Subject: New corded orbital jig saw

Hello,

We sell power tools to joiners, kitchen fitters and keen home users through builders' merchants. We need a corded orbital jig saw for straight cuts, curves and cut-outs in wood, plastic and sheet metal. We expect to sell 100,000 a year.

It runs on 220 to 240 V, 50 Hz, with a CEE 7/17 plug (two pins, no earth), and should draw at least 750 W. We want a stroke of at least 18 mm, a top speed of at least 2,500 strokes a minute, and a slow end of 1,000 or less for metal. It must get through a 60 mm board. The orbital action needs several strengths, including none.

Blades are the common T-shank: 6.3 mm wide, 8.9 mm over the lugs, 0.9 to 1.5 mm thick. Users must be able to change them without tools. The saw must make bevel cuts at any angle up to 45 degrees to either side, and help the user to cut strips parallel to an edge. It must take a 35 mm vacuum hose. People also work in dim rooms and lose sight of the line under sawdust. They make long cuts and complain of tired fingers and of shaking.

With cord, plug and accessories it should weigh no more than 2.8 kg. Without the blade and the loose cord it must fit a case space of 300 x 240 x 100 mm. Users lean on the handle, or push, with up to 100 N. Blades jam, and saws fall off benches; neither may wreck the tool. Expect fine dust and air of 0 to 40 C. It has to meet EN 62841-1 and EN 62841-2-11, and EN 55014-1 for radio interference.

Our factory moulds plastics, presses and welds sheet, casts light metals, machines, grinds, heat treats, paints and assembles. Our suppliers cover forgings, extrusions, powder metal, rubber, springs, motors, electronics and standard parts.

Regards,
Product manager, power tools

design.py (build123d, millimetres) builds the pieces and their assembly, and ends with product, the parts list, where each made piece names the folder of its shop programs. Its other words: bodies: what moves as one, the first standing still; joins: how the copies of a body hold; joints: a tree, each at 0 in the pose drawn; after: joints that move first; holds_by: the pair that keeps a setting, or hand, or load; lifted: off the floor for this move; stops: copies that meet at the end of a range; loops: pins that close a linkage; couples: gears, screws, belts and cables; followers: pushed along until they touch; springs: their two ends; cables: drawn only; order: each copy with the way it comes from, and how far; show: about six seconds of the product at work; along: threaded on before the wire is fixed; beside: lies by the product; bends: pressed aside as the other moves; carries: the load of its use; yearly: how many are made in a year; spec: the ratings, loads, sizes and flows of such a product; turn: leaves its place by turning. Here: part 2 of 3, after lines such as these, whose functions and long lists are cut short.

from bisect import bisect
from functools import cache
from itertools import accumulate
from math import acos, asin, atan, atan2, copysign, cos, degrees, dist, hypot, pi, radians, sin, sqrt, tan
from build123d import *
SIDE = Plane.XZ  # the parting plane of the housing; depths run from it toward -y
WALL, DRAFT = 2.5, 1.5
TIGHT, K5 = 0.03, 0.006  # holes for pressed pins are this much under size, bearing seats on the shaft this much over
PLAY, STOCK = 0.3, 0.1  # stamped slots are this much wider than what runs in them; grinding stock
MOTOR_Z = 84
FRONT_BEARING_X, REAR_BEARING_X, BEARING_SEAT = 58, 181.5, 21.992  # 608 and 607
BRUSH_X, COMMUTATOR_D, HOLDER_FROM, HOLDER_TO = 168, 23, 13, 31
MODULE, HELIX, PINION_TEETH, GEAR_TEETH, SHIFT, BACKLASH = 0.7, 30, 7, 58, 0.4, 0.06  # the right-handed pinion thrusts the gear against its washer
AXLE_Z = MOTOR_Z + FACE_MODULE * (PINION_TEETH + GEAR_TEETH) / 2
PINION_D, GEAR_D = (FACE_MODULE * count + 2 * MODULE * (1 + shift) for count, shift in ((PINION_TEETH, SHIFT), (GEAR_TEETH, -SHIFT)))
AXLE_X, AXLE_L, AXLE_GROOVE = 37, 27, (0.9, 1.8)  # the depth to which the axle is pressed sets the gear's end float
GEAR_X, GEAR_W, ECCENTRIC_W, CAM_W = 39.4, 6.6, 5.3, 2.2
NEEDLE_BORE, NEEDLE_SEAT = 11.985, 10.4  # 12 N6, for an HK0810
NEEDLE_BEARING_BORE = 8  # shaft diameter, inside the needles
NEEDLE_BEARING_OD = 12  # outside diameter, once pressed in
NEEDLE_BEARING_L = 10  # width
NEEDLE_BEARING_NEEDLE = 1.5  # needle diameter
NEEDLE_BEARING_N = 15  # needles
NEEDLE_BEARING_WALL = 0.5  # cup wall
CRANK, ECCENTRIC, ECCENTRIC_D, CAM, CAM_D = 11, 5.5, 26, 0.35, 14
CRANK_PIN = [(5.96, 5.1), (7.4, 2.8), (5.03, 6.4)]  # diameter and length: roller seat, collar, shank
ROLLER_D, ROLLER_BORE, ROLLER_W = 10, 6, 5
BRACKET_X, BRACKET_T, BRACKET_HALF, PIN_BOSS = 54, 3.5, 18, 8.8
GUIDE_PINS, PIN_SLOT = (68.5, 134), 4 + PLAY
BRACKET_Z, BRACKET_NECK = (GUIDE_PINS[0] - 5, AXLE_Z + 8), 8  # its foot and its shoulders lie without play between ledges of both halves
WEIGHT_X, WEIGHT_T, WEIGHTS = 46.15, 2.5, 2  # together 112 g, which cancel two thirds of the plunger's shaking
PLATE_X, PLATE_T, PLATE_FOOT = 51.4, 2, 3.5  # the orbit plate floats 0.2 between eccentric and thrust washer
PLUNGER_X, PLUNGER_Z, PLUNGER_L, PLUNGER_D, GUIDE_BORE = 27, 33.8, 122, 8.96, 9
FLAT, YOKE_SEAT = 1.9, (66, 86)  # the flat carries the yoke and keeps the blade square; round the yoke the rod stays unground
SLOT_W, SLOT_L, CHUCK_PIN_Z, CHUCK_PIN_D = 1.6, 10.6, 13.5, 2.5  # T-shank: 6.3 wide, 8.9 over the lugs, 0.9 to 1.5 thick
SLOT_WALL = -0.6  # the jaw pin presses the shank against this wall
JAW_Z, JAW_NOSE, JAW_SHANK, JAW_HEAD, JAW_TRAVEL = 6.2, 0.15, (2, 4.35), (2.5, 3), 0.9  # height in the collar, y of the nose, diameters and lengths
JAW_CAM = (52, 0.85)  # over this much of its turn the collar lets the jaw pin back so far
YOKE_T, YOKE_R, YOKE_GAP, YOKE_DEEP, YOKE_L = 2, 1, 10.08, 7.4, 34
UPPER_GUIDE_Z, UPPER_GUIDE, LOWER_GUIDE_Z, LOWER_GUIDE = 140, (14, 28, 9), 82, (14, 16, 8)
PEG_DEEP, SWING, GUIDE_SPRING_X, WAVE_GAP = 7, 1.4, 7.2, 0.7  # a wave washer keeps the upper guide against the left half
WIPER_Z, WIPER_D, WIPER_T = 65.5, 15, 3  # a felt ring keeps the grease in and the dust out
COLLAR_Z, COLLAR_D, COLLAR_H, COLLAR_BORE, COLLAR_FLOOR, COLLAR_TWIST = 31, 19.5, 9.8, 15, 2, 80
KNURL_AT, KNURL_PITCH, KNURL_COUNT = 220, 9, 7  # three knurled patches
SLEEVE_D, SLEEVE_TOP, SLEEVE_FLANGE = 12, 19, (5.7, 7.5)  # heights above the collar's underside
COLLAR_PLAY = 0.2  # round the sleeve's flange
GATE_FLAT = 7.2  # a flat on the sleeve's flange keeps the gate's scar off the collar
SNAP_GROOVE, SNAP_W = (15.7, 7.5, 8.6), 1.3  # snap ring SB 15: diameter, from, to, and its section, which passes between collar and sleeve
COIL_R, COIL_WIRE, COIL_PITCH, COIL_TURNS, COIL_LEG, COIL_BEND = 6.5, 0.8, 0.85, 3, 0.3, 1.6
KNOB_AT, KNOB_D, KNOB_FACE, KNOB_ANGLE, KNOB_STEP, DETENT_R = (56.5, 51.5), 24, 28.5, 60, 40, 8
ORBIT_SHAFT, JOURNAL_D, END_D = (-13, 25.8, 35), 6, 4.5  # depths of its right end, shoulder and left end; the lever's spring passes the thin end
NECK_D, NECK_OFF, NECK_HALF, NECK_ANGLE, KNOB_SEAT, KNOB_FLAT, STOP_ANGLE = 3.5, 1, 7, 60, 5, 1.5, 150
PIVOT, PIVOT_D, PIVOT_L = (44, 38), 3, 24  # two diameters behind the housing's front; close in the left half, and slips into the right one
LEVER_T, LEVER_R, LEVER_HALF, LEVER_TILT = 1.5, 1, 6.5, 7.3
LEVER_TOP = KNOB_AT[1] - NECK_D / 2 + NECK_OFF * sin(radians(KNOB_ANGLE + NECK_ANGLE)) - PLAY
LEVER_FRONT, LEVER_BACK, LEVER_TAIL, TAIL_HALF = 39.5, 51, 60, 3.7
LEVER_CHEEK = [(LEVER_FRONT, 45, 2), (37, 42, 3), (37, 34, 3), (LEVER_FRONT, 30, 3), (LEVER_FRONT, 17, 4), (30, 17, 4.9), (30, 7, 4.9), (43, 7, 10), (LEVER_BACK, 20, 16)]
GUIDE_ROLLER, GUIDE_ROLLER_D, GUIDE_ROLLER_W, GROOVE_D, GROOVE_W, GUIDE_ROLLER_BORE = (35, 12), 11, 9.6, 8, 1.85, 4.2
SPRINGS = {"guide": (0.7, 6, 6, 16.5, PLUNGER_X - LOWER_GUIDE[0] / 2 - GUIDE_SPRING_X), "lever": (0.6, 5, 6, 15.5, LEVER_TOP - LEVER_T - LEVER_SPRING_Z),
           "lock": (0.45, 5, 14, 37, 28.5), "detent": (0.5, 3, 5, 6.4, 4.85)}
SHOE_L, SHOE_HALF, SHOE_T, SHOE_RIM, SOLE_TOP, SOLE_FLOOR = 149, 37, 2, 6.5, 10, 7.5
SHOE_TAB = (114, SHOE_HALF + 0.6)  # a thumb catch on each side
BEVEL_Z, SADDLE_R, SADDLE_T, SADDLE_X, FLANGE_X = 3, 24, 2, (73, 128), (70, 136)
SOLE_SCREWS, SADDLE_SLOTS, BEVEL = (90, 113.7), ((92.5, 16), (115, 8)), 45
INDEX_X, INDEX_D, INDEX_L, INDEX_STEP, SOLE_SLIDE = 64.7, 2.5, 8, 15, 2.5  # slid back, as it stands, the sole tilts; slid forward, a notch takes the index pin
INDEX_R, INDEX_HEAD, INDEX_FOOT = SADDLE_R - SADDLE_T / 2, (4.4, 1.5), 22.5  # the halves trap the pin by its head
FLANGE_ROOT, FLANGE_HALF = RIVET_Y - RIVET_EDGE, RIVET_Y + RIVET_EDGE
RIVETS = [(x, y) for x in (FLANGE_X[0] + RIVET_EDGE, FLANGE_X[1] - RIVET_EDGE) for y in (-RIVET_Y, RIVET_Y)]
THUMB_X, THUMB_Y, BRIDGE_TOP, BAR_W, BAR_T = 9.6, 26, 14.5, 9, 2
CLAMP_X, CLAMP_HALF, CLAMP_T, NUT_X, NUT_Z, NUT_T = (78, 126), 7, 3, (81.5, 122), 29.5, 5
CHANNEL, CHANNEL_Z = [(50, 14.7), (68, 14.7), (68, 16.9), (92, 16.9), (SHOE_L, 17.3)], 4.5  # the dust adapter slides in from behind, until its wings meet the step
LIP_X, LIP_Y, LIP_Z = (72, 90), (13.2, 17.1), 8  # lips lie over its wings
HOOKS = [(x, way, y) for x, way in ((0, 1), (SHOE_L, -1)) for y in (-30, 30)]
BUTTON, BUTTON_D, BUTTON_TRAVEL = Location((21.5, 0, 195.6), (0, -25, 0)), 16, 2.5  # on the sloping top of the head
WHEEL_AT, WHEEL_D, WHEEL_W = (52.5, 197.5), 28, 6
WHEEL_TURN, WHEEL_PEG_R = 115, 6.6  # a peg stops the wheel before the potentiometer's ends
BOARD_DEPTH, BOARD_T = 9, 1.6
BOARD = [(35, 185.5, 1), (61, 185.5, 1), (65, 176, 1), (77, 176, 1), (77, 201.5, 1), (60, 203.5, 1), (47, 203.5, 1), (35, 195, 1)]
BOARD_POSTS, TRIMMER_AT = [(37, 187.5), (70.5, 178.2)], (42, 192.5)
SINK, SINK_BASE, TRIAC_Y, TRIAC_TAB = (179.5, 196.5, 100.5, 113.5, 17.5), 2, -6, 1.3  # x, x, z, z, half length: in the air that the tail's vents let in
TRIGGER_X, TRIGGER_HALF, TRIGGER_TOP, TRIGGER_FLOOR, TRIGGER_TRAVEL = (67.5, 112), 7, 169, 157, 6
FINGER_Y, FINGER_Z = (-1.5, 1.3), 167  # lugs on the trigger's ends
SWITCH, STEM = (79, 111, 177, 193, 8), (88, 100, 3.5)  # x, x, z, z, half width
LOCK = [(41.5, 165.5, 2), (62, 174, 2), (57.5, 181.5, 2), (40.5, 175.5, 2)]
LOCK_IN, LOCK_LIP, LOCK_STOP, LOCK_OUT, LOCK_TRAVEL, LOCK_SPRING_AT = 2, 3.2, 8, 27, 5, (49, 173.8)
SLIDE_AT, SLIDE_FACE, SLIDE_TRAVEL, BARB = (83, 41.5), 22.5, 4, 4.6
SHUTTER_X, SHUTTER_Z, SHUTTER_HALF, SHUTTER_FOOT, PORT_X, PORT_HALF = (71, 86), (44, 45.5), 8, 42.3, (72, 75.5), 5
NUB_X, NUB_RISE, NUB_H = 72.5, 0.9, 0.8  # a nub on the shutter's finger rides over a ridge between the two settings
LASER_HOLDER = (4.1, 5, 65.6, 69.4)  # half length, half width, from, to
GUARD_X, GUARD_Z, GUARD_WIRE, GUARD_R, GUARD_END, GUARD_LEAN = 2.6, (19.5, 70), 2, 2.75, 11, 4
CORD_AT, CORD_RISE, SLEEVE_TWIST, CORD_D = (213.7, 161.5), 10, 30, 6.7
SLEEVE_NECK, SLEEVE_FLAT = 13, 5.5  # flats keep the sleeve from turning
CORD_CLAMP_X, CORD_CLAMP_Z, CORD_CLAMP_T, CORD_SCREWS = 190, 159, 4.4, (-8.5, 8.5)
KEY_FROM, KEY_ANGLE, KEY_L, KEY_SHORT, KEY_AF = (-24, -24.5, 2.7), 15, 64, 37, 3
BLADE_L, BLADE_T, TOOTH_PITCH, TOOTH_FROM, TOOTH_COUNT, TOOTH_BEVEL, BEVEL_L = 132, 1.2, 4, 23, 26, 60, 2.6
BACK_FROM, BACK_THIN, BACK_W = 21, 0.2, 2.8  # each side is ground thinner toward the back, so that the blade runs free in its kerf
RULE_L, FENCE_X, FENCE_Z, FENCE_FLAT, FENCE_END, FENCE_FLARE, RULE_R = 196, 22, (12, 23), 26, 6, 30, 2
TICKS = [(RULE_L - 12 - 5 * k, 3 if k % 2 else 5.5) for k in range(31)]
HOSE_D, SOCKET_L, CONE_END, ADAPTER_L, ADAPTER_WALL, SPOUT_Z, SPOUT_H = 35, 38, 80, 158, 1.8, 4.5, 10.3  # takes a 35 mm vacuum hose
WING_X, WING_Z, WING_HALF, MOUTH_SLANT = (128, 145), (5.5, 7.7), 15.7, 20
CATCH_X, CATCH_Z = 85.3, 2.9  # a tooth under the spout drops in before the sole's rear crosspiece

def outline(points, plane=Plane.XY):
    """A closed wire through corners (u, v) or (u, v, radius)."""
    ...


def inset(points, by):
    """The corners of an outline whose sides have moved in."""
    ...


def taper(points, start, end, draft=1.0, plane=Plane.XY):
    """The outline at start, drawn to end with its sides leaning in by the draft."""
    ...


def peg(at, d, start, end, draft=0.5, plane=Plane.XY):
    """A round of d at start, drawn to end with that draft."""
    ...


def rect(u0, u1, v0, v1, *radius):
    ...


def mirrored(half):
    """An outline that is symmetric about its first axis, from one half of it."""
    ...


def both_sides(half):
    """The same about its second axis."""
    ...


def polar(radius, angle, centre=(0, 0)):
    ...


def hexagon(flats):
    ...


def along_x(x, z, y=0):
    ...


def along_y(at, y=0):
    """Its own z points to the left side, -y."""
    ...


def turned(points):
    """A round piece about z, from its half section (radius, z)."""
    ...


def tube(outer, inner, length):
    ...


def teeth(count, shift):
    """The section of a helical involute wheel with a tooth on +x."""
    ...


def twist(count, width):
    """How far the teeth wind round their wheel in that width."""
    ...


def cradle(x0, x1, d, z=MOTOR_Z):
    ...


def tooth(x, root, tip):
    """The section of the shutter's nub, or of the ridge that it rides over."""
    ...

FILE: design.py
def make_bracket(cast=False):
    low, axle = GUIDE_PINS[0] - MOTOR_Z, AXLE_Z - MOTOR_Z
    high, seat_floor = GUIDE_PINS[1] - MOTOR_Z, FRONT_BEARING_X - BRACKET_X
    (foot, shoulder), lean = (z - MOTOR_Z for z in BRACKET_Z), tan(radians(0.6))  # these edges lean with the draft of the ledges
    side = [(1, foot - (BRACKET_HALF - 1) * lean), (BRACKET_HALF, foot, 1), (BRACKET_HALF, shoulder, 1), (BRACKET_NECK, shoulder + (BRACKET_HALF - BRACKET_NECK) * lean, 0.5), (5, high + 5, 3)]
    with BuildPart() as bracket:
        add(taper(both_sides(side), 0, BRACKET_T))
        add([peg((0, 0), 28, BRACKET_T, seat_floor + 7, 1.5), peg((0, axle), 15, BRACKET_T, AXLE_X + AXLE_L - BRACKET_X, 1.5), taper(rect(-1.5, 1.5, 0, high), BRACKET_T, 8, 2)])
        add([peg((0, v), 9, BRACKET_T, PIN_BOSS, 1.5) for v in (low, high)])
        add(peg((0, 0), 16, 0, 6, -3), mode=Mode.SUBTRACT)
        for v, d, floor in ((0, BEARING_SEAT, seat_floor), (axle, 8, 0), (low, 4 - TIGHT, 0), (high, 4 - TIGHT, 0)):  # cored small, then machined
            add(peg((0, v), d - (0.98 if floor else 1.2), floor, 12, -1.9) if cast else peg((0, v), d, floor, 12, 0), mode=Mode.SUBTRACT)
    return bracket.part

def make_axle():
    start, end = AXLE_GROOVE
    return turned([(0, 0), (3.7, 0), (4, 0.3), (4, start), (3.8, start), (3.8, end), (4, end), (3.995, BRACKET_X - AXLE_X), (4.015, BRACKET_X - AXLE_X + 0.2),
                   (4.015, AXLE_L - 0.6), (3.6, AXLE_L), (0, AXLE_L)])


def make_gear(stock=0.0):
    """With stock in its bores, it is the blank."""
    with BuildPart() as gear:
        if stock:
            add(peg((0, 0), GEAR_D, 0, GEAR_W, 0))
        else:
            section = teeth(GEAR_TEETH, -SHIFT).rotate(Axis.Z, -90 + 180 / GEAR_TEETH)
            add(Solid.extrude_linear_with_rotation(section, (0, 0, 0), (0, 0, GEAR_W), -twist(GEAR_TEETH, GEAR_W)))
        add(peg((ECCENTRIC, 0), ECCENTRIC_D, GEAR_W, GEAR_W + ECCENTRIC_W, 0))  # drives the counterweight
        add(peg((0, CAM), CAM_D, GEAR_W + ECCENTRIC_W, GEAR_W + ECCENTRIC_W + CAM_W, 0))  # drives the orbit
        add([peg((0, 0), NEEDLE_BORE - stock, -1, NEEDLE_SEAT, 0), peg((0, 0), 8.6, 0, 20, 0), peg((-CRANK, 0), 5 - stock, -1, GEAR_W + 1, 0)], mode=Mode.SUBTRACT)
    return gear.part


def make_crank_pin():
    (seat_d, seat_l), (collar_d, collar_l), (shank_d, shank_l) = CRANK_PIN
    return turned([(0, -seat_l - collar_l), (seat_d / 2, -seat_l - collar_l, 0.4), (seat_d / 2, -collar_l), (collar_d / 2, -collar_l, 0.4), (collar_d / 2, 0, 0.4),
                   (shank_d / 2, 0), (shank_d / 2, shank_l, 0.5), (0, shank_l)])


def make_crank_roller():
    return turned([(ROLLER_BORE / 2, 0), (ROLLER_D / 2, 0, 0.6), (ROLLER_D / 2, ROLLER_W, 0.6), (ROLLER_BORE / 2, ROLLER_W)])


def slot(v, length, width, across=False):
    """The corners of a round-ended slot on the middle line."""
    long, wide = (length + width) / 2 + 0.01, width / 2
    return rect(-long, long, v - wide, v + wide, wide - 0.01) if across else rect(-wide, wide, v - long, v + long, wide - 0.01)


def plate(flat, holes, t):
    with BuildPart() as piece:
        add(taper(flat, 0, t, 0))
        add([taper(hole, -1, t + 1, 0) for hole in holes], mode=Mode.SUBTRACT)
    return piece.part


def counterweight_flat():
    """A fork straddles the lower guide pin and the pinion."""
    pinion, low, high = (z - AXLE_Z for z in (MOTOR_Z, *GUIDE_PINS))
    foot, wide = low - ECCENTRIC - 0.6, PINION_D / 2 + 0.5
    fork = [(wide, pinion + ECCENTRIC + wide, wide - 0.1), (wide, pinion - ECCENTRIC - 2, 2), (PIN_SLOT / 2, pinion - ECCENTRIC - 4.6, 1), (PIN_SLOT / 2, foot, 0.8)]
    side = [*fork, (20, foot, 3), (25, -33, 4), (26, -15, 4), (23.5, 10, 4), (20.5, high + ECCENTRIC + 7.5, 6)]
    return both_sides(side), [slot(0, 2 * (ECCENTRIC + PLAY), ECCENTRIC_D + PLAY, True), slot(high, 2 * (ECCENTRIC + PLAY), PIN_SLOT)]


def make_counterweight():
    return plate(*counterweight_flat(), WEIGHT_T)


def orbit_plate_flat():
    pinion, low, high = (z - AXLE_Z for z in (MOTOR_Z, *GUIDE_PINS))
    side = [(PLATE_FOOT, LEVER_TOP - AXLE_Z, 1), (PLATE_FOOT, low - 10, 2), (9, low - 4, 3), (9, -12, 3), (12, -7, 3), (12, 8, 4), (6, 16, 4), (6, high + 6.5, 3)]
    travel = 2 * (CAM + PLAY)
    eye = slot(CAM + PLAY / 2 - 0.02, travel, CAM_D + PLAY, True)  # the lever's spring keeps its lower edge on the cam
    return both_sides(side), [eye, slot(pinion + CAM, travel, 9), slot(low + CAM, travel, PIN_SLOT), slot(high + CAM, travel, PIN_SLOT)]


def make_orbit_plate():
    return plate(*orbit_plate_flat(), PLATE_T)


# ---------------------------------------------------------------- plunger and chuck
def make_plunger():
    with BuildPart() as plunger:
        add([peg((0, 0), PLUNGER_D, 0, PLUNGER_L, 0), peg((0, 0), GUIDE_BORE + 2 * STOCK, *YOKE_SEAT, 0)])
        add([taper(rect(x, 6, -6, 6), start, PLUNGER_L + 1, 0) for x, start in zip((FLAT + STOCK, FLAT), YOKE_SEAT)], mode=Mode.SUBTRACT)
        add([taper(rect(-6, 6, SLOT_WALL, SLOT_WALL + SLOT_W), -1, SLOT_L, 0), peg((0, CHUCK_PIN_Z), CHUCK_PIN_D, -6, 6, 0, SIDE)], mode=Mode.SUBTRACT)
        add(peg((0, COLLAR_Z + JAW_Z - PLUNGER_Z), JAW_SHANK[0] + 0.1, 0, -6, 0, SIDE), mode=Mode.SUBTRACT)  # guides the jaw pin
    return plunger.part


def channel(half, deep, t, r):
    """A bent channel's section: its web lies on v = 0, its legs point to +v."""
    side = [(half, 0, r + t), (half, deep), (half - t, deep), (half - t, t, r)]
    return both_sides(side)


def make_yoke():
    with BuildPart() as yoke:
        with BuildSketch(Plane.YZ.offset(-YOKE_L / 2)):
            add(Face(outline(channel(YOKE_GAP / 2 - STOCK + YOKE_T, YOKE_DEEP, YOKE_T, YOKE_R))))
        extrude(amount=YOKE_L, dir=(1, 0, 0))
        add(taper(rect(-YOKE_L, YOKE_L, -YOKE_GAP / 2, YOKE_GAP / 2), YOKE_T + 0.4, YOKE_DEEP, 0), mode=Mode.SUBTRACT)  # the roller's track is ground
    return yoke.part


def guide_block(size):
    return taper(rect(-size[0] / 2, size[0] / 2, -size[1] / 2, size[1] / 2, 1), -size[2] / 2, size[2] / 2, 0)


def upper_guide_bore(stock=0.0):
    """Its flat lies 0.02 off the plunger's, and lets it turn by 0.6 degrees."""
    return peg((0, 0), GUIDE_BORE - 2 * stock, -6, 6, 0) & taper(rect(-6, FLAT + 0.02 - stock, -6, 6), -7, 7, 0)


def make_upper_guide():
    half = UPPER_GUIDE[1] / 2
    with BuildPart() as guide:
        add(guide_block(UPPER_GUIDE))
        add(upper_guide_bore(), mode=Mode.SUBTRACT)
        hole = turned([(0, half - PEG_DEEP - 1.2), (2 - TIGHT / 2, half - PEG_DEEP), (2 - TIGHT / 2, half + 1), (0, half + 1)])
        add([hole.rotate(Axis.X, a) for a in (90, -90)], mode=Mode.SUBTRACT)
    return guide.part


def make_lower_guide():
    with BuildPart() as guide:
        add(guide_block(LOWER_GUIDE))
        Hole(GUIDE_BORE / 2)
    return guide.part


def make_wiper():
    return tube(WIPER_D, PLUNGER_D - 0.2, WIPER_T)


def sector(inner, outer, start, end, z0, z1):
    return Solid.revolve(Face(outline(rect(inner, outer, z0, z1), Plane.XZ)), end - start, Axis.Z).rotate(Axis.Z, start)


COIL_Z = COLLAR_FLOOR + COIL_WIRE / 2 + 0.1
COIL_LEAD = degrees(atan(COIL_BEND / COIL_R))  # how far a leg stands round from the end of the coil


def jaw_way():
    """The slot in the sleeve for the jaw pin's head"""
    half = JAW_HEAD[0] / 2 + 0.1
    return taper(rect(-half, half, 3, 9), SLEEVE_FLANGE[1], 0, -0.5)


def jaw_profile():
    (shank_d, shank_l), (head_d, head_l) = JAW_SHANK, JAW_HEAD
    return [(0, 0), (0.25, 0), (shank_d / 2, shank_d / 2 - 0.25), (shank_d / 2, shank_l), (head_d / 2, shank_l), (head_d / 2, shank_l + head_l, 1), (0, shank_l + head_l)]


def make_jaw_pin():  # the blade pushes its conical nose back
    return turned(jaw_profile())


def jaw_cam():
    """The relief in the collar's bore; its slope of 7 degrees locks the jaw pin on shanks of 0.9 to 1.5"""
    (knee, lift), end, most = JAW_CAM, COLLAR_TWIST, JAW_TRAVEL
    at = lambda turn, back: polar(COLLAR_BORE / 2 + back, 90 - turn)
    with BuildSketch() as cam:
        with BuildLine():
            ThreePointArc(at(-5, -5 * lift / knee), at(knee / 2, lift / 2), at(knee, lift))
            ThreePointArc(at(knee, lift), at((knee + end) / 2, (lift + most) / 2), at(end + 4, most))
            RadiusArc(at(end + 4, most), at(end + 14, -0.6), 1.4)
            Polyline(at(end + 14, -0.6), (0, 0), at(-5, -5 * lift / knee))
        make_face()
    return cam.face()


def make_chuck_sleeve(machined=True):
    foot, (low, high) = COLLAR_FLOOR + 0.05, SLEEVE_FLANGE
    with BuildPart() as sleeve:
        add([peg((0, 0), SLEEVE_D, low, foot), peg((0, 0), COLLAR_BORE - COLLAR_PLAY, low, high, 0), peg((0, 0), SLEEVE_D, high, SLEEVE_TOP)])
        add(peg((0, 0), GUIDE_BORE, 0, 20, 0) if machined else peg((0, 0), GUIDE_BORE - 0.2, 0, 20), mode=Mode.SUBTRACT)
        add(peg((0, 0), GUIDE_BORE + 0.5, 0, low - 0.3), mode=Mode.SUBTRACT)  # room for the blade's lugs
        add(sector(SLEEVE_D / 2, 9, -8, COIL_LEAD + 4, low - 1, high + 1), mode=Mode.SUBTRACT)  # takes the spring's leg
        add(sector(4, 7, 195, 225 + COLLAR_TWIST, 0, foot + 1.3), mode=Mode.SUBTRACT)  # the collar's stop lug swings in here
        add([jaw_way(), taper(rect(-9, -GATE_FLAT, -3, 3), low, high, 0)], mode=Mode.SUBTRACT)
        if machined:
            add(peg((0, PLUNGER_Z + CHUCK_PIN_Z - COLLAR_Z), CHUCK_PIN_D, -7, 7, 0, SIDE), mode=Mode.SUBTRACT)
    return sleeve.part


def make_chuck_collar(grooved=True):
    with BuildPart() as collar:
        with BuildSketch():
            Circle(COLLAR_D / 2)
            with PolarLocations(0, 3, KNURL_AT - KNURL_PITCH * (KNURL_COUNT - 1) / 2):
                with PolarLocations(COLLAR_D / 2 + 0.25, KNURL_COUNT, 0, KNURL_PITCH * KNURL_COUNT):
                    Circle(0.5, mode=Mode.SUBTRACT)  # knurl
        extrude(amount=COLLAR_H)
        add(peg((0, 0), COLLAR_BORE, COLLAR_FLOOR, 12, 0), mode=Mode.SUBTRACT)
        extrude(Pos(0, 0, COLLAR_FLOOR) * jaw_cam(), COLLAR_H, (0, 0, 1), mode=Mode.SUBTRACT)
        add(sector(4.6, 5.9, 195, 225, 1, COLLAR_FLOOR + 1.2))  # stop lug
        add([peg((0, 0), 6.8, -1, 4, 0), Rot(0, 0, -COLLAR_TWIST) * taper(rect(-4.6, 4.6, -1.1, 1.1), -1, 4, 0)], mode=Mode.SUBTRACT)  # keyhole for the T-shank
        lead_in = taper([(1, COLLAR_FLOOR - 0.5), (3.2, COLLAR_FLOOR + 0.05), (1, COLLAR_FLOOR + 0.05)], 0, 5, 0, Plane.YZ) & peg((0, 0), 9.1, 0, 4, 0)
        add([lead_in.rotate(Axis.Z, a - COLLAR_TWIST) for a in (0, 180)], mode=Mode.SUBTRACT)  # lifts the lugs of a blade that isn't quite home on to the floor
        add(peg(polar(COIL_R - 0.1, 5 - COIL_LEAD), 2.1, -1, 4, 0), mode=Mode.SUBTRACT)  # takes the spring's leg
        if grooved:
            add([peg((0, 0), *SNAP_GROOVE, 0), peg((0, 0), COLLAR_BORE - 0.2, COLLAR_H - 0.5, COLLAR_H + 0.1, -45)], mode=Mode.SUBTRACT)  # the snap ring's groove and lead-in
    return collar.part


def wire(path, d):
    return Solid.sweep(Face(Wire.make_circle(d / 2, Plane(path @ 0, z_dir=path % 0))), path, is_frenet=True)


def make_chuck_spring():
    coil = Edge.make_helix(COIL_PITCH, COIL_PITCH * COIL_TURNS, COIL_R, (0, 0, COIL_Z))
    legs = []
    for end, way in ((0, -1), (1, 1)):
        at, ahead = coil @ end, (coil % end) * way
        up = ahead.cross(Vector(-way, 0, 0)) * way
        knee = at + (ahead + up) * COIL_BEND
        legs.append(wire(Wire([Edge.make_tangent_arc(at, ahead, knee), Edge.make_line(knee, knee + up * COIL_LEG)]), COIL_WIRE))
    with BuildPart() as spring:
        add([wire(Wire([coil]), COIL_WIRE), *legs])
    return spring.part


def make_spring(name):
    thick, outer, _, _, fitted = SPRINGS[name]
    return tube(outer, outer - 2 * thick, fitted)


def make_guide_spring():
    return make_spring("guide")


def make_lever_spring():
    return make_spring("lever")


def make_lock_spring():
    return make_spring("lock")


def make_detent_spring():
    return make_spring("detent")


# ---------------------------------------------------------------- orbit
def make_roller_lever():
    top = LEVER_TOP
    with BuildPart() as lever:
        add(taper(channel(LEVER_HALF, top, LEVER_T, LEVER_R), 20, LEVER_BACK, 0, Plane((0, 0, top), (0, -1, 0), (1, 0, 0))))
        add(taper([(LEVER_FRONT, top + 1), *LEVER_CHEEK, (LEVER_BACK, top + 1)], -10, 10, 0, SIDE), mode=Mode.INTERSECT)
        add(taper([(LEVER_BACK - 1, -TAIL_HALF), (LEVER_TAIL, -TAIL_HALF, 1), (LEVER_TAIL, TAIL_HALF, 1), (LEVER_BACK - 1, TAIL_HALF)], top - LEVER_T, top, 0))
        add([peg(at, d + 0.1, -10, 10, 0, SIDE) for at, d in ((PIVOT, PIVOT_D), (GUIDE_ROLLER, 4))], mode=Mode.SUBTRACT)
    return lever.part


def make_guide_roller():
    out, half, groove = GUIDE_ROLLER_D / 2, GUIDE_ROLLER_W / 2, GROOVE_W / 2
    side = [(GUIDE_ROLLER_BORE / 2, half), (out - 0.5, half), (out, half - 0.5), (out, groove), (GROOVE_D / 2, groove)]
    return turned(mirrored(side))


def make_orbit_shaft():  # knurled in the knob
    right, shoulder, left = ORBIT_SHAFT
    with BuildPart() as shaft:
        add([peg((0, 0), END_D, right, -NECK_HALF, 0), peg((0, 0), JOURNAL_D, NECK_HALF, shoulder, 0), peg((0, 0), KNOB_SEAT, shoulder, left, 0)])
        add(peg((NECK_OFF, 0), NECK_D, -NECK_HALF, NECK_HALF, 0))  # limits the lever's return
        add(taper(rect(-4, 4, KNOB_FLAT, 4), KNOB_FACE, left + 1, 0), mode=Mode.SUBTRACT)
    return shaft.part


def knob_holes():  # for the shaft, for the detent, and a core
    flat = Rot(0, 0, NECK_ANGLE) * taper(rect(-4, 4, -4, KNOB_FLAT - 0.02), -1, 7, 0)
    return [peg((0, 0), KNOB_SEAT - 0.04, -1, 6.6, 0) & flat, peg((DETENT_R, 0), 3.2, -1, 6.6, 0), taper(rect(-9.8, -4, -1.9, 1.9, 0.5), -1, 5.6, 1)]


def make_orbit_knob():
    with BuildPart() as knob:
        add(turned([(0, 0), (KNOB_D / 2, 0), (KNOB_D / 2 - 0.1, 2.2, 0.8), (4, 3.6), (0, 3.6)]))
        bar = taper([(-11.8, -3.8, 1.5), (9, -4, 3), (12.6, -1.6, 1), (12.6, 1.6, 1), (9, 4, 3), (-11.8, 3.8, 1.5)], 0, 10, 4)
        add(bar & peg((0, -22), 62, -6, 6, 0, SIDE))  # the grip, crowned
        add(peg(polar(DETENT_R, STOP_ANGLE), 3, 0, -1.2, 1))  # stop peg
        add(knob_holes(), mode=Mode.SUBTRACT)
    return knob.part


# ---------------------------------------------------------------- sole
BAR_WAY = THUMB_X - BAR_W / 2 - 0.2, THUMB_X + BAR_W / 2 + 0.2


def sole_pockets():
    """What is cored out from below"""
    back = SHOE_L - 4.5
    plans = (([(19, 32.5), (19, 26.5), (35, 26.5), (35, 21), (55, 21), (55, 32.5)], 7.3), (rect(57.8, 67.4, 19, 32.5), 7.3), (rect(70, 136.6, 19.5, 32.5), 5),
             (rect(139.6, back, 24, 32.5), 7.3), (rect(*BAR_WAY, 19, 32.5), 4.8))
    return [taper([(x, s * y, 1) for x, y in corners], 1.9, top, 3) for corners, top in plans for s in (-1, 1)]


def bar_ways():
    """The parallel guide passes through these, and is clamped on their floor."""
    return [taper(rect(*BAR_WAY, SOLE_FLOOR, SOLE_TOP - 0.25), s * 15, s * 65, -0.6, SIDE) for s in (-1, 1)]


def lip_windows():  # under the lips
    return [taper(rect(LIP_X[0] - 0.1, LIP_X[1] + 0.1, s * (LIP_Y[0] - 0.1), s * LIP_Y[1]), LIP_Z, 1.9, -2) for s in (-1, 1)]

def make_sole():
    back, half = SHOE_L - 1.7, SHOE_HALF - 1.7
    plan = mirrored([(55, 16, 3), (1.7, 16, 1), (1.7, half, 3), (back, half, 3), (back, 21, 3), (139.5, 11, 6)])
    with BuildPart() as sole:
        add(taper(plan, SHOE_T, SOLE_TOP, DRAFT))
        add([taper(mirrored(CHANNEL), CHANNEL_Z, 11, -2), taper(rect(FLANGE_X[0] + 1, SADDLE_X[1], -14.5, 14.5, 2), 1.9, 11, -2)], mode=Mode.SUBTRACT)
        add(taper(rect(*BAR_WAY, -40, 40), SOLE_FLOOR + 1, 11, -2), mode=Mode.SUBTRACT)
        add(taper(rect(18.8, 52, -17.2, 17.2, 1), 6, 11, -35), mode=Mode.SUBTRACT)  # room for chuck and lever at full bevel
        for s in (-1, 1):
            add(taper(rect(FLANGE_X[0] - 0.6, FLANGE_X[1] + 0.6, s * 19.5, s * (FLANGE_HALF + 0.4), 2), SOLE_FLOOR, 11, -5), mode=Mode.SUBTRACT)  # bed of the saddle
            add(taper(rect(*LIP_X, s * LIP_Y[0], s * (LIP_Y[1] + 1)), LIP_Z, SOLE_TOP, 2))
            add(taper(rect(2.9, 16.3, s * THUMB_Y - 5.5, s * THUMB_Y + 5.5, 2.4), SOLE_TOP - 0.25, BRIDGE_TOP, 12))  # bridge over the parallel guide, clear of the chuck at full bevel
            add([peg((THUMB_X, s * THUMB_Y), 4, 4, 16, 0), taper(rect(20.5, 29.5 + SOLE_SLIDE, s * 12, s * 21, 1), 5.5, 11, -30)], mode=Mode.SUBTRACT)
        add([*sole_pockets(), *lip_windows(), *bar_ways(), *(peg(at, 3.1, 4, 9, 0) for at in RIVETS)], mode=Mode.SUBTRACT)
    return sole.part


def shoe_windows():  # under the hooks
    return [taper(rect(*sorted((x + way * 1.2, x + way * 3.9)), y - 2.5, y + 2.5), -1, SOLE_TOP + 0.05) for x, way, y in HOOKS]


def make_shoe():
    plan = rect(0, SHOE_L, -SHOE_HALF, SHOE_HALF, 4.5)
    gaps = [rect(-5, 54, -15.2, 15.2, 3), rect(FLANGE_X[0], SADDLE_X[1] + 1, -20, 20, 2), mirrored([(141, 10.5, 6), (SHOE_L + 4, 26, 1), (SHOE_L + 10, 26, 1)])]
    with BuildPart() as shoe:
        add(taper(plan, 0, SOLE_TOP + 0.8, -0.6))
        add([taper(inset(plan, 1.55), SHOE_T, 12, -0.6), taper(rect(5.2, SHOE_L - 5.2, -40, 40), SHOE_RIM, 12, -3), *(taper(gap, -0.1, 12, -1) for gap in gaps)], mode=Mode.SUBTRACT)
        for x, way, y in HOOKS:
            add(taper([(x + way * 0.05, SOLE_TOP + 0.05), (x + way * 2.65, SOLE_TOP + 0.05), (x + way * 2.65, SOLE_TOP + 0.6), (x + way * 1, 13.5), (x + way * 0.15, 13.5)], -y - 2, -y + 2, 0, SIDE))
        add([taper([(SHOE_TAB[0] - 2.5, SHOE_RIM), (SHOE_TAB[0], 2), (SHOE_TAB[0] + 2.5, SHOE_RIM)], s * (SHOE_HALF - 0.5), s * SHOE_TAB[1], 0, SIDE) for s in (-1, 1)])
        add(shoe_windows(), mode=Mode.SUBTRACT)
    return shoe.part


def arch(radius, floor, corner, half):
    """The section under an arc about the bevel axis that blends into a floor."""
    with BuildSketch(Plane.YZ) as face:
        with Locations((0, BEVEL_Z)):
            Circle(radius)
        Rectangle(2 * half, 2 * floor)
        fillet([v for v in face.vertices() if abs(v.Y - floor) < 1e-6 and abs(v.X) < half], corner)
    return face.sketch


def saddle_sides(half):
    """The sections under the saddle's upper and lower faces."""
    return arch(SADDLE_R, SOLE_FLOOR + SADDLE_T, 2, half), arch(SADDLE_R - SADDLE_T, SOLE_FLOOR, 2 + SADDLE_T, half + 1)


CLAMP_R = SADDLE_R - SADDLE_T
CROWN_R, CROWN_Z = CLAMP_R - 0.2, BEVEL_Z + 0.2  # the clamp plate is a little rounder than the saddle, and bears along its middle
SADDLE_PLAN = mirrored([(SADDLE_X[0], FLANGE_ROOT), (FLANGE_X[0], FLANGE_ROOT, 1), (FLANGE_X[0], FLANGE_HALF, 2),
                        (FLANGE_X[1], FLANGE_HALF, 2), (FLANGE_X[1], FLANGE_ROOT, 1), (SADDLE_X[1], FLANGE_ROOT)])
SLOT_END = BEVEL_Z + CLAMP_R * cos(radians(BEVEL) + asin(2.52 / CLAMP_R))  # here the front M5 screw stops the sole


def make_saddle():
    upper, lower = saddle_sides(40)
    with BuildPart() as saddle:
        extrude(upper - lower, SHOE_L, (1, 0, 0))
        add(taper(SADDLE_PLAN, SOLE_FLOOR - 1, 30, 0), mode=Mode.INTERSECT)
        add([taper(rect(x - w / 2, x + w / 2, SLOT_END - 0.4 * k, 40, 3), -30, 30, 0, SIDE) for k, (x, w) in enumerate(SADDLE_SLOTS)], mode=Mode.SUBTRACT)
        half = INDEX_D / 2 + 0.05
        with Locations(*((0, INDEX_R * sin(radians(a))) for a in range(-BEVEL, BEVEL + 1, INDEX_STEP))):
            add(taper(rect(SADDLE_X[0] - 1, INDEX_X + INDEX_L + SOLE_SLIDE + 0.4, -half, half, 0.5), 10, 30, 0), mode=Mode.SUBTRACT)  # notches for the index pin
        add([peg(at, 3.1, 0, 12, 0) for at in RIVETS], mode=Mode.SUBTRACT)
    return saddle.part


def make_clamp_plate():
    with BuildPart() as piece:
        add(cradle(*CLAMP_X, 2 * CROWN_R, CROWN_Z) & taper(rect(*CLAMP_X, -CLAMP_HALF, CLAMP_HALF), 15, 30, 0))
        add([cradle(0, SHOE_L, 2 * (CROWN_R - CLAMP_T), CROWN_Z), *(peg((x, 0), 5.5, 15, 30, 0) for x in SOLE_SCREWS)], mode=Mode.SUBTRACT)
    return piece.part


def make_nut_plate():
    with BuildPart() as piece:
        add(taper(rect(*NUT_X, -CLAMP_HALF, CLAMP_HALF, 2), 0, NUT_T, 0))
        with Locations(*((x, 0) for x in SOLE_SCREWS)):
            Hole(2.5)
    return piece.part


def make_thumb_screw():
    """At full bevel its head stands between the finger guard and the chuck, so it is slim."""
    with BuildPart() as screw:
        add(turned([(0, -8), (2, -8), (2, 0), (3.25, 0), (3.25, 16.5, 1), (0, 16.5)]))
        with PolarLocations(3.5, 12):
            Cylinder(0.5, 40, mode=Mode.SUBTRACT)  # knurl
    return screw.part


def make_finger_guard():
    low, high = GUARD_Z
    half = FilletPolyline((0, 0, low), (0, GUARD_R, low), (0, GUARD_R, high), (0, GUARD_END, high), radius=GUARD_R - 0.01)
    with BuildPart() as guard:
        leg = Solid.sweep(Face(Wire.make_circle(GUARD_WIRE / 2, Plane((0, 0, low), z_dir=(0, 1, 0)))), Wire(half.edges()))
        add([leg, leg.mirror(SIDE)])
    return guard.part


# ---------------------------------------------------------------- controls
def make_trigger():
    front, back = TRIGGER_X
    plan = rect(front, back, -TRIGGER_HALF, TRIGGER_HALF, 2)
    face = [(front - 1, 149.5), (front + 7, TRIGGER_FLOOR - 2.2, 8), (back + 1, TRIGGER_FLOOR - 2.2), (back + 1, TRIGGER_TOP + 1), (front - 1, TRIGGER_TOP + 1)]
    with BuildPart() as trigger:
        add(taper(plan, TRIGGER_TOP, 148, 1) & taper(face, -10, 10, 0, SIDE))
        add(taper(inset(plan, 1.7), TRIGGER_TOP + 0.1, TRIGGER_FLOOR, 1), mode=Mode.SUBTRACT)
        add(taper(rect(STEM[0] - 1.5, STEM[1] + 1.5, -6, 6), TRIGGER_FLOOR - 1, TRIGGER_FLOOR + 7, 1))  # socket for the switch's stem
        add(taper(inset(rect(*STEM[:2], -STEM[2], STEM[2]), 0.04), TRIGGER_FLOOR, TRIGGER_TOP, 0), mode=Mode.SUBTRACT)
        for ends in ((front - 4, front + 1), (back - 1, back + 2.5)):  # lugs keep it in the handle, and the lock slider catches the front one
            add(taper(rect(*ends, *FINGER_Y), FINGER_Z, TRIGGER_TOP, 0))
    return trigger.part


def make_switch():
    with BuildPart() as switch:
        add(taper(rect(*SWITCH[:2], -SWITCH[4], SWITCH[4]), *SWITCH[2:4], 0))
        add(taper(inset(rect(*STEM[:2], -STEM[2], STEM[2]), -0.05), SWITCH[2] - 1, SWITCH[2] + 4 + TRIGGER_TRAVEL, 0), mode=Mode.SUBTRACT)
    return switch.part


def make_switch_stem():
    return taper(rect(*STEM[:2], -STEM[2], STEM[2]), TRIGGER_FLOOR, SWITCH[2] + 4, 0)


def make_lock_slider():
    ledge = FINGER_Z + TRIGGER_TRAVEL - 1.7  # holds the trigger 4.3 in; the switch closes at 2.5
    lug = [(50, 170.5), (53, 168.6), (59.5, 168.6), (62, FINGER_Z), (67, FINGER_Z), (67, ledge), (62, ledge), (60, 174.5)]
    with BuildPart() as slider:
        add(taper(LOCK, LOCK_IN, LOCK_OUT, 0.6, SIDE))
        add([taper(lug, LOCK_IN, LOCK_STOP, 0.6, SIDE), taper(rect(63.5, 66.8, ledge - 1, ledge + 0.8), LOCK_IN, LOCK_LIP, 0, SIDE)])  # the lip passes under the trigger's lug and hooks behind it
        add(taper(inset(LOCK, 1.3), LOCK_IN - 0.1, LOCK_OUT - 1.5, 0.6, SIDE), mode=Mode.SUBTRACT)
        add([taper([(x, z), (x + 1, z + 0.4), (x - 0.2, z + 5.2), (x - 1.2, z + 4.8)], LOCK_OUT - 0.4, LOCK_OUT + 1, -5, SIDE) for x, z in ((45, 170), (49, 171.6), (53, 173.2))],
            mode=Mode.SUBTRACT)  # thumb grooves
    return slider.part


def make_speed_wheel():
    half = WHEEL_W / 2
    with BuildPart() as wheel:
        rim = [(0, 0.9), (WHEEL_D / 2 - 2.2, 0.9), (WHEEL_D / 2 - 2, half), (WHEEL_D / 2 - 0.1, half, 0.8), (WHEEL_D / 2, 0)]
        add(turned(mirrored(rim)))
        add([peg((0, 0), 4.5, -half, half + 1.2, 0), peg((0, 0), 4, -half, -half - 4, 0.5), peg((0, 0), 2.9, half, half + 5, 0) & taper(rect(-2, 2, -2, 0.95), 0, 10, 0)])
        add(peg((0, -WHEEL_PEG_R), 4, 0, -half - 2.2, 0.6))  # stop peg
        with PolarLocations(WHEEL_D / 2 + 0.2, 24):
            Cylinder(0.6, WHEEL_W + 1, mode=Mode.SUBTRACT)  # ticks
    return wheel.part


def make_speed_board():
    with BuildPart() as board:
        add(taper([(x - WHEEL_AT[0], WHEEL_AT[1] - z, r) for x, z, r in BOARD], 0, BOARD_T, 0))
        Hole(2)
        with Locations((TRIMMER_AT[0] - WHEEL_AT[0], WHEEL_AT[1] - TRIMMER_AT[1])):
            Hole(1)  # the trimmer is set from the back
    return board.part


def make_light_button():
    out = BUTTON_D / 2
    with BuildPart() as button:
        add(turned([(0, 3.8), (out - 0.3, 3, 1), (out - 0.1, -2.9), (out + 1, -2.9), (out + 1, -4), (out - 1.5, -4), (out - 1.7, 1.6), (0, 2.2)]))
        add(peg((0, 0), 5.8, 2.4, -5.3, 1))
        add([taper(rect(-1.48, 1.48, -0.98, 0.98), -6, -3.5, 0), peg((0, 0), 1.9, -4, 1)], mode=Mode.SUBTRACT)  # grips the switch's stem
    return button.part


def make_blower_slide():
    with BuildPart() as slide:
        add([taper(rect(-5, 5.8, -4.6, 4.6, 1), 0, 2, 5), taper(rect(-2, 2, -4.4, 4.4, 1), 1, 6, 4)])
        add(taper(rect(-1, 1, -2, 2), 0, -BARB - 2, 0.5))  # stem
        add(taper([(0, -BARB), (-1.6, -BARB), (-1.6, -BARB - 0.5), (-0.9, -BARB - 2), (0, -BARB - 2)], -1.9, -0.5, 0, SIDE))  # its barb snaps into the shutter
    return slide.part


def make_shutter():
    x, wall, (low, high) = SLIDE_AT[0], WALL - SLIDE_FACE + 0.1, SHUTTER_Z
    hook, root, back = BARB - SLIDE_FACE - 0.2, wall + 9, SHUTTER_X[1]
    legs = [(x - 7, 1 - SHUTTER_HALF), (x - 7, wall), (x - 4.5, wall), (x - 4.5, root), (x - 3.1, root), (x - 3.1, wall), (x - 1.5, wall), (x - 1.05, wall + 0.9), (x - 1.05, hook),
            (x - 1.8, hook), (x - 1.8, root), (x + 1.05, root), (x + 1.05, wall), (back, wall), (back, 1 - SHUTTER_HALF)]
    with BuildPart() as shutter:
        add(taper(rect(*SHUTTER_X, -SHUTTER_HALF, SHUTTER_HALF, 0.5), low, high, 0))
        add(taper(legs, SHUTTER_FOOT, high - 0.2, 0))  # they grip the slide's stem, and run on the wall above its slot
        add(taper(rect(NUB_X - 1.5, NUB_X + 1.5, wall + 0.9, 2 - SHUTTER_HALF), low - 0.8, low + 0.5, 0))  # spring finger
        add(taper(tooth(NUB_X, low + 0.5, low + 0.5 + NUB_RISE), -wall - 2.9, -wall - 0.9, 0, SIDE))  # nub
        add(taper(rect(PORT_X[0] + SLIDE_TRAVEL, PORT_X[1] + SLIDE_TRAVEL, -PORT_HALF, PORT_HALF), 40, 46, 0), mode=Mode.SUBTRACT)
    return shutter.part


def make_laser_holder():
    """The laser is turned in it until its line lies along the flats, and glued"""
    long, wide, low, high = LASER_HOLDER
    with BuildPart() as holder:
        add(taper(rect(-long, long, -wide, wide, 0.5), 0, high - low, 0.5))
        add(peg((0, 0), 6.12, 0, high - low), mode=Mode.SUBTRACT)
    return holder.part


def make_cord_clamp():
    with BuildPart() as clamp:
        add(taper(rect(-3.5, 3.5, CORD_SCREWS[0] - 3.5, CORD_SCREWS[1] + 3.5, 3), 0, CORD_CLAMP_T, 1))
        add([cradle(-5, 5, 9, -3.2), *(peg((0, v), 3.2, -1, 5, 0) for v in CORD_SCREWS)], mode=Mode.SUBTRACT)
    return clamp.part


KEY = Location(KEY_FROM, (0, 0, KEY_ANGLE))  # the key's long leg runs along its x, in the sleeve's frame
KEY_CLIPS = (39, 52)


def make_cord_sleeve():
    bore = CORD_D / 2 + 0.1
    side = [(bore + 0.3, -5), (7.3, -5), (7.3, -2.9), (SLEEVE_NECK / 2, -2.9), (SLEEVE_NECK / 2, 0.3), (8, 0.3), (7.2, 8, 30), (5.5, 26, 3), (6.6, 28.5, 1.5), (6, 31, 0.8), (bore, 31)]
    with BuildPart() as sleeve:
        add(along_x(0, 0) * turned(side))
        add([Rot(a - SLEEVE_TWIST, 0, 0) * taper(rect(-2.9, 0.3, SLEEVE_FLAT, 9), -8, 8, 0) for a in (0, 180)], mode=Mode.SUBTRACT)
        add(taper([(6, -5), (9, -21, 4), (20, -19, 8), (36, -11, 2), (35, -5.5, 1), (28, -5)], -1.2, 1.2, 0))  # tab for the hex key
        add([KEY * taper(rect(x - 3.5, x + 3.5, -3.4, 3.4, 1), 0, z, 3) for x in KEY_CLIPS for z in (-2.8, 2.2)])
        add(KEY * taper(hexagon(KEY_AF - 0.3), 0, KEY_L, 0, Plane.YZ), mode=Mode.SUBTRACT)  # the clips squeeze the key on its flats
        add([KEY * taper(rect(x - 4, x + 4, -1.1, 1.1), 0, 3, -3) for x in KEY_CLIPS], mode=Mode.SUBTRACT)
    return sleeve.part


# ---------------------------------------------------------------- accessories
def blade_teeth():
    """Each tooth's tip and the root that its back falls to."""
    return [((TOOTH_FROM + k * TOOTH_PITCH, -4), (TOOTH_FROM + (k + 1) * TOOTH_PITCH, -2.4)) for k in range(TOOTH_COUNT)]


def blade_flat():  # T-shank
    shank = [(0, 0.8), (3, 3.15), (8.6, 3.15), (8.6, 4.45), (11.2, 4.45), (11.2, 3.15), (19, 3.15)]
    edge = [(TOOTH_FROM, -2.4), *(p for pair in blade_teeth() for p in pair), (BLADE_L - 2, -2.4), (BLADE_L, -0.4)]
    return [(x, -y) for x, y in shank] + edge + [(BLADE_L - 4, 4), (BACK_FROM, 4)] + shank[::-1]


def make_blade():
    with BuildPart() as blade:
        add(taper(blade_flat(), 0, BLADE_T, 0))
        for face, way in ((0, 1), (BLADE_T, -1)):
            add(taper([(4, face), (4, face + way * BACK_THIN), (4 - BACK_W, face)], BACK_FROM, BLADE_L, 0, Plane.YZ), mode=Mode.SUBTRACT)
        rise = BLADE_T / tan(radians(TOOTH_BEVEL))
        for k, (tip, root) in enumerate(blade_teeth()):  # the backs are bevelled from alternate sides
            along = (Vector(root) - Vector(tip)).normalized()
            low, high = (0, BLADE_T) if k % 2 else (BLADE_T, 0)
            add(taper([(0, low), (rise, high), (0, high)], -0.5, BEVEL_L, 0, Plane(tip, (-along.Y, along.X, 0), along)), mode=Mode.SUBTRACT)
    return blade.part


def make_parallel_guide():
    top, outer = 2 * (BAR_T + RULE_R), BAR_T + RULE_R
    side = [(RULE_L, 0), (0, 0, outer - 0.001), (0, top, outer - 0.001), (FENCE_X, top, RULE_R), (FENCE_X, FENCE_Z[0] + 1), (FENCE_X + BAR_T, FENCE_Z[0] + 1),
            (FENCE_X + BAR_T, top - BAR_T, outer), (BAR_T, top - BAR_T, RULE_R - 0.001), (BAR_T, BAR_T, RULE_R - 0.001), (RULE_L, BAR_T)]
    knee = FENCE_FLAT + RULE_R * tan(radians(FENCE_FLARE / 2))
    tip = polar(FENCE_END + knee - FENCE_FLAT, 90 + FENCE_FLARE, (FENCE_X, knee))
    fence = [(FENCE_X, knee, RULE_R), tip, polar(BAR_T, FENCE_FLARE, tip), (FENCE_X + BAR_T, knee + BAR_T * tan(radians(FENCE_FLARE / 2)), outer)]
    with BuildPart() as guide:
        add([taper(side, -BAR_W / 2, BAR_W / 2, 0, SIDE), taper(mirrored(fence), *FENCE_Z, 0)])
        add([taper(rect(x - 0.2, x + 0.2, -long / 2, long / 2), -1, 0.2, 0) for x, long in TICKS], mode=Mode.SUBTRACT)
    return guide.part


def adapter_form(wall):
    """The dust adapter as a solid, or the passage through it."""
    radius = HOSE_D / 2 + ADAPTER_WALL
    spout = lambda x, grow: outline(inset([(0, 0, 40), (11.5, 0.3, 3.2), (6, SPOUT_H, 3.2), (0, SPOUT_H + 0.2, 40), (-6, SPOUT_H, 3.2), (-11.5, 0.3, 3.2)], wall - grow), Plane((x, 0, SPOUT_Z), (0, 1, 0), (1, 0, 0)))
    ring = lambda x, r, z: outline([(*polar((r - wall) / cos(radians(30)), a, (0, z)), r - wall - 0.4) for a in range(-90, 270, 60)], Plane.YZ.offset(x))
    past = 1 if wall else 0
    return Solid.make_loft([ring(-past, radius, radius), ring(SOCKET_L, radius - 0.5, radius), ring(SOCKET_L + 9, radius - 4.5, radius - 3.5), spout(CONE_END, 0.9),
                            spout(ADAPTER_L + past, -0.5)], ruled=True)


def make_dust_adapter(hollow=True):
    with BuildPart() as adapter:
        add(adapter_form(0))
        middle = sum(WING_X) / 2
        for s in (-1, 1):
            add(taper(rect(*WING_X, *WING_Z), 7 * s, WING_HALF * s, 1, SIDE))  # wings that slide under the sole's lips
            add(taper(rect(middle - 3.5, middle + 3.5, WING_Z[0] + 0.2, WING_Z[1] - 0.2), (WING_HALF - 0.1) * s, (WING_HALF + 0.9) * s, 20, SIDE))  # they centre it in the channel
            add(taper([(CATCH_X - 0.7, SPOUT_Z), (CATCH_X + 0.3, CATCH_Z), (CATCH_X + 1.5, CATCH_Z), (CATCH_X + 9, SPOUT_Z)], 0, 4 * s, 1, SIDE))
        split(bisect_by=Plane((ADAPTER_L, 0, SPOUT_Z + 1), z_dir=(cos(radians(MOUTH_SLANT)), 0, sin(radians(MOUTH_SLANT)))), keep=Keep.BOTTOM)
        if hollow:
            add(adapter_form(ADAPTER_WALL), mode=Mode.SUBTRACT)
    return adapter.part


# ---------------------------------------------------------------- bought parts
def make_screw(d, length, head, high, key=0.0):
    """A button head screw with a hexagon socket, or a pan head tapping screw."""
    tip = (d / 2 - 0.6, 0.6) if key else (0.1 * d, 0.8 * d)
    with BuildPart() as screw:
        add(turned([(0, -length), (tip[0], -length), (d / 2, tip[1] - length), (d / 2, 0), (head / 2, 0), (head / 2, 0.35 * high), (0.33 * head, high), (0, high)]))
        with BuildSketch(Plane.XY.offset(high)):
            if key:
                RegularPolygon(key / 2, 6, major_radius=False)
            else:
                Rectangle(d, 0.25 * d)
                Rectangle(0.25 * d, d)
        extrude(amount=-0.6 * high, mode=Mode.SUBTRACT)
    return screw.part


def make_rivet(d, grip):
    dome = [(0.875 * d, 0), (0.8 * d, 0.6 * d, 0.5 * d), (0, 0.6 * d)]
    return turned([(d / 2, 0), *dome, *((p[0], -grip - p[1], *p[2:]) for p in dome[::-1]), (d / 2, -grip)])


def make_pin(d, length):
    return turned([(0, 0), (0.42 * d, 0), (d / 2, 0.15 * d), (d / 2, length - 0.15 * d), (0.42 * d, length), (0, length)])

def make_index_pin():
    across, high = INDEX_HEAD
    return turned([(0, -high), (0.4 * across, -high, high), (across / 2, 0), (INDEX_D / 2, 0), (INDEX_D / 2, INDEX_L, 0.3), (0, INDEX_L)])


def make_clip(outer, inner, thick, gap):
    """A slit ring: a snap ring, a lock washer or a spring pin."""
    return tube(outer, inner, thick).cut(taper(rect(0, outer, -gap / 2, gap / 2), -1, thick + 1, 0))


def make_circlip():  # DIN 471 8 x 0.8
    with BuildPart() as clip:
        add([peg((0, 0.3), 10, 0, 0.8, 0), taper(rect(-3.3, 3.3, -7, 0), 0, 0.8, 0) & peg((0, 0), 14, 0, 1, 0)])
        add([peg((0, 0), 7.6, -1, 1, 0), taper(rect(-0.9, 0.9, -8, 0), -1, 1, 0), *(peg((x, -5.4), 1.2, -1, 1, 0) for x in (-2.1, 2.1))], mode=Mode.SUBTRACT)
    return clip.part


def make_needle_bearing_cup():
    with BuildPart() as cup:
        Cylinder(NEEDLE_BEARING_OD / 2, NEEDLE_BEARING_L)
        fillet(cup.edges().filter_by(GeomType.CIRCLE), 0.8 * NEEDLE_BEARING_WALL)  # drawn and rolled over
        Cylinder(NEEDLE_BEARING_OD / 2 - NEEDLE_BEARING_WALL, NEEDLE_BEARING_L - 2 * NEEDLE_BEARING_WALL, mode=Mode.SUBTRACT)
        Cylinder(NEEDLE_BEARING_BORE / 2 + 0.2 * NEEDLE_BEARING_NEEDLE, NEEDLE_BEARING_L, mode=Mode.SUBTRACT)  # the lips keep the cage in
    return Pos(0, 0, NEEDLE_BEARING_L / 2) * cup.part


def make_needle_bearing_needles():
    middle, room = (NEEDLE_BEARING_BORE + NEEDLE_BEARING_NEEDLE) / 2, NEEDLE_BEARING_L - 2 * NEEDLE_BEARING_WALL
    with BuildPart() as needles:
        Cylinder(middle + 0.25 * NEEDLE_BEARING_NEEDLE, room - 0.2)  # the cage
        Cylinder(middle - 0.2 * NEEDLE_BEARING_NEEDLE, room, mode=Mode.SUBTRACT)
        with PolarLocations(middle, NEEDLE_BEARING_N):
            Cylinder(NEEDLE_BEARING_NEEDLE / 2 - 0.01, room - 0.4 * NEEDLE_BEARING_NEEDLE - 0.6)
    return Pos(0, 0, NEEDLE_BEARING_L / 2) * needles.part


def make_heat_sink():
    """An extruded channel along y, about the middle of its floor."""
    half, high = (SINK[1] - SINK[0]) / 2, SINK[3] - SINK[2] - SINK_BASE
    side = [(half, -SINK_BASE), (half, high), (half - 1.5, high), (half - 1.5, 0)]
    return taper(both_sides(side), -SINK[4], SINK[4], 0, SIDE).cut(peg((0, TRIAC_Y), 3.2, -3, 1, 0))


def make_triac():  # TO-220, about the hole in its tab, with its leads bent up
    with BuildPart() as triac:
        add([taper(rect(-5, 5, -2.8, 12.5), 0, TRIAC_TAB, 0), taper(rect(-5, 5, 3.5, 12.5), 0, 4.5, 0)])
        with GridLocations(2.54, 1, 3, 1):
            add(taper([(12, 2.4), (15.3, 2.4), (15.3, 8), (14.8, 8), (14.8, 2.9), (12, 2.9)], -0.4, 0.4, 0, Plane.YZ))
        add(peg((0, 0), 3.7, -1, 2, 0), mode=Mode.SUBTRACT)
    return triac.part


def make_case(x0, x1, z0, z1, half):
    return taper(rect(x0, x1, z0, z1, 1), -half, half, 0, SIDE)


def make_led():
    return turned([(0, 0), (2.9, 0), (2.9, 1), (2.5, 1), (2.5, 8.6, 2.45), (0, 8.6)]).fuse(taper(rect(-1.5, 1.5, -0.25, 0.25), 0, -4, 0))


def make_hex_key():
    path = Wire(FilletPolyline((0, 0, 0), (KEY_L, 0, 0), (KEY_L, *polar(KEY_SHORT, 150)), radius=4).edges())
    return Solid.sweep(Face(outline(hexagon(KEY_AF), Plane.YZ)), path)


def make_plug():  # CEE 7/17
    with BuildPart() as plug:
        add(turned([(0, 0), (18.4, 0), (18.4, 17.5), (19.25, 17.5), (19.25, 21.5), (8, 38, 6), (5, 62), (0, 62)]))
        add([peg((x, 0), 4.8, 0, -19, 0) for x in (-9.5, 9.5)])
        add([taper(groove, -1, 17.5, 0) for s in (-1, 1) for groove in (rect(-3.75, 3.75, s * 7, s * 22), rect(s * 15.9, s * 22, -2.7, 2.7))], mode=Mode.SUBTRACT)
    return plug.part


# ---------------------------------------------------------------- places
GEAR_AT = along_x(GEAR_X, AXLE_Z)
CRANK_AT = along_x(GEAR_X, AXLE_Z, -CRANK)
KNOB = along_y(KNOB_AT) * Rot(0, 0, KNOB_ANGLE)
CHUCK = Pos(PLUNGER_X, 0, COLLAR_Z)
SLEEVE = Pos(CORD_AT[0], 0, CORD_AT[1]) * Rot(0, -CORD_RISE, 0) * Rot(SLEEVE_TWIST, 0, 0)
BRUSHES = [Pos(BRUSH_X, 0, MOTOR_Z) * Rot(a, 0, 0) for a in (0, 180)]
BALL_AT = KNOB_FACE + 0.83
PLUG = Location((250, 140, 19.25), (0, 90, 0))
SINK_FLOOR = Pos((SINK[0] + SINK[1]) / 2, 0, SINK[2] + SINK_BASE)
TRIAC = SINK_FLOOR * Pos(0, TRIAC_Y, 0)
WASHER_D, WASHER_T = 9.2, 1.2
SOLE_SCREW_Z = CROWN_Z + sqrt((CROWN_R - CLAMP_T) ** 2 - (WASHER_D / 2) ** 2) - WASHER_T

if __name__ == "__main__":
    housing_screw, clamp_screw, sole_screw = make_screw(3.9, 16, 7.4, 3.2), make_screw(2.9, 13, 5.5, 2.4), make_screw(5, 16, 9.5, 2.75, 3)
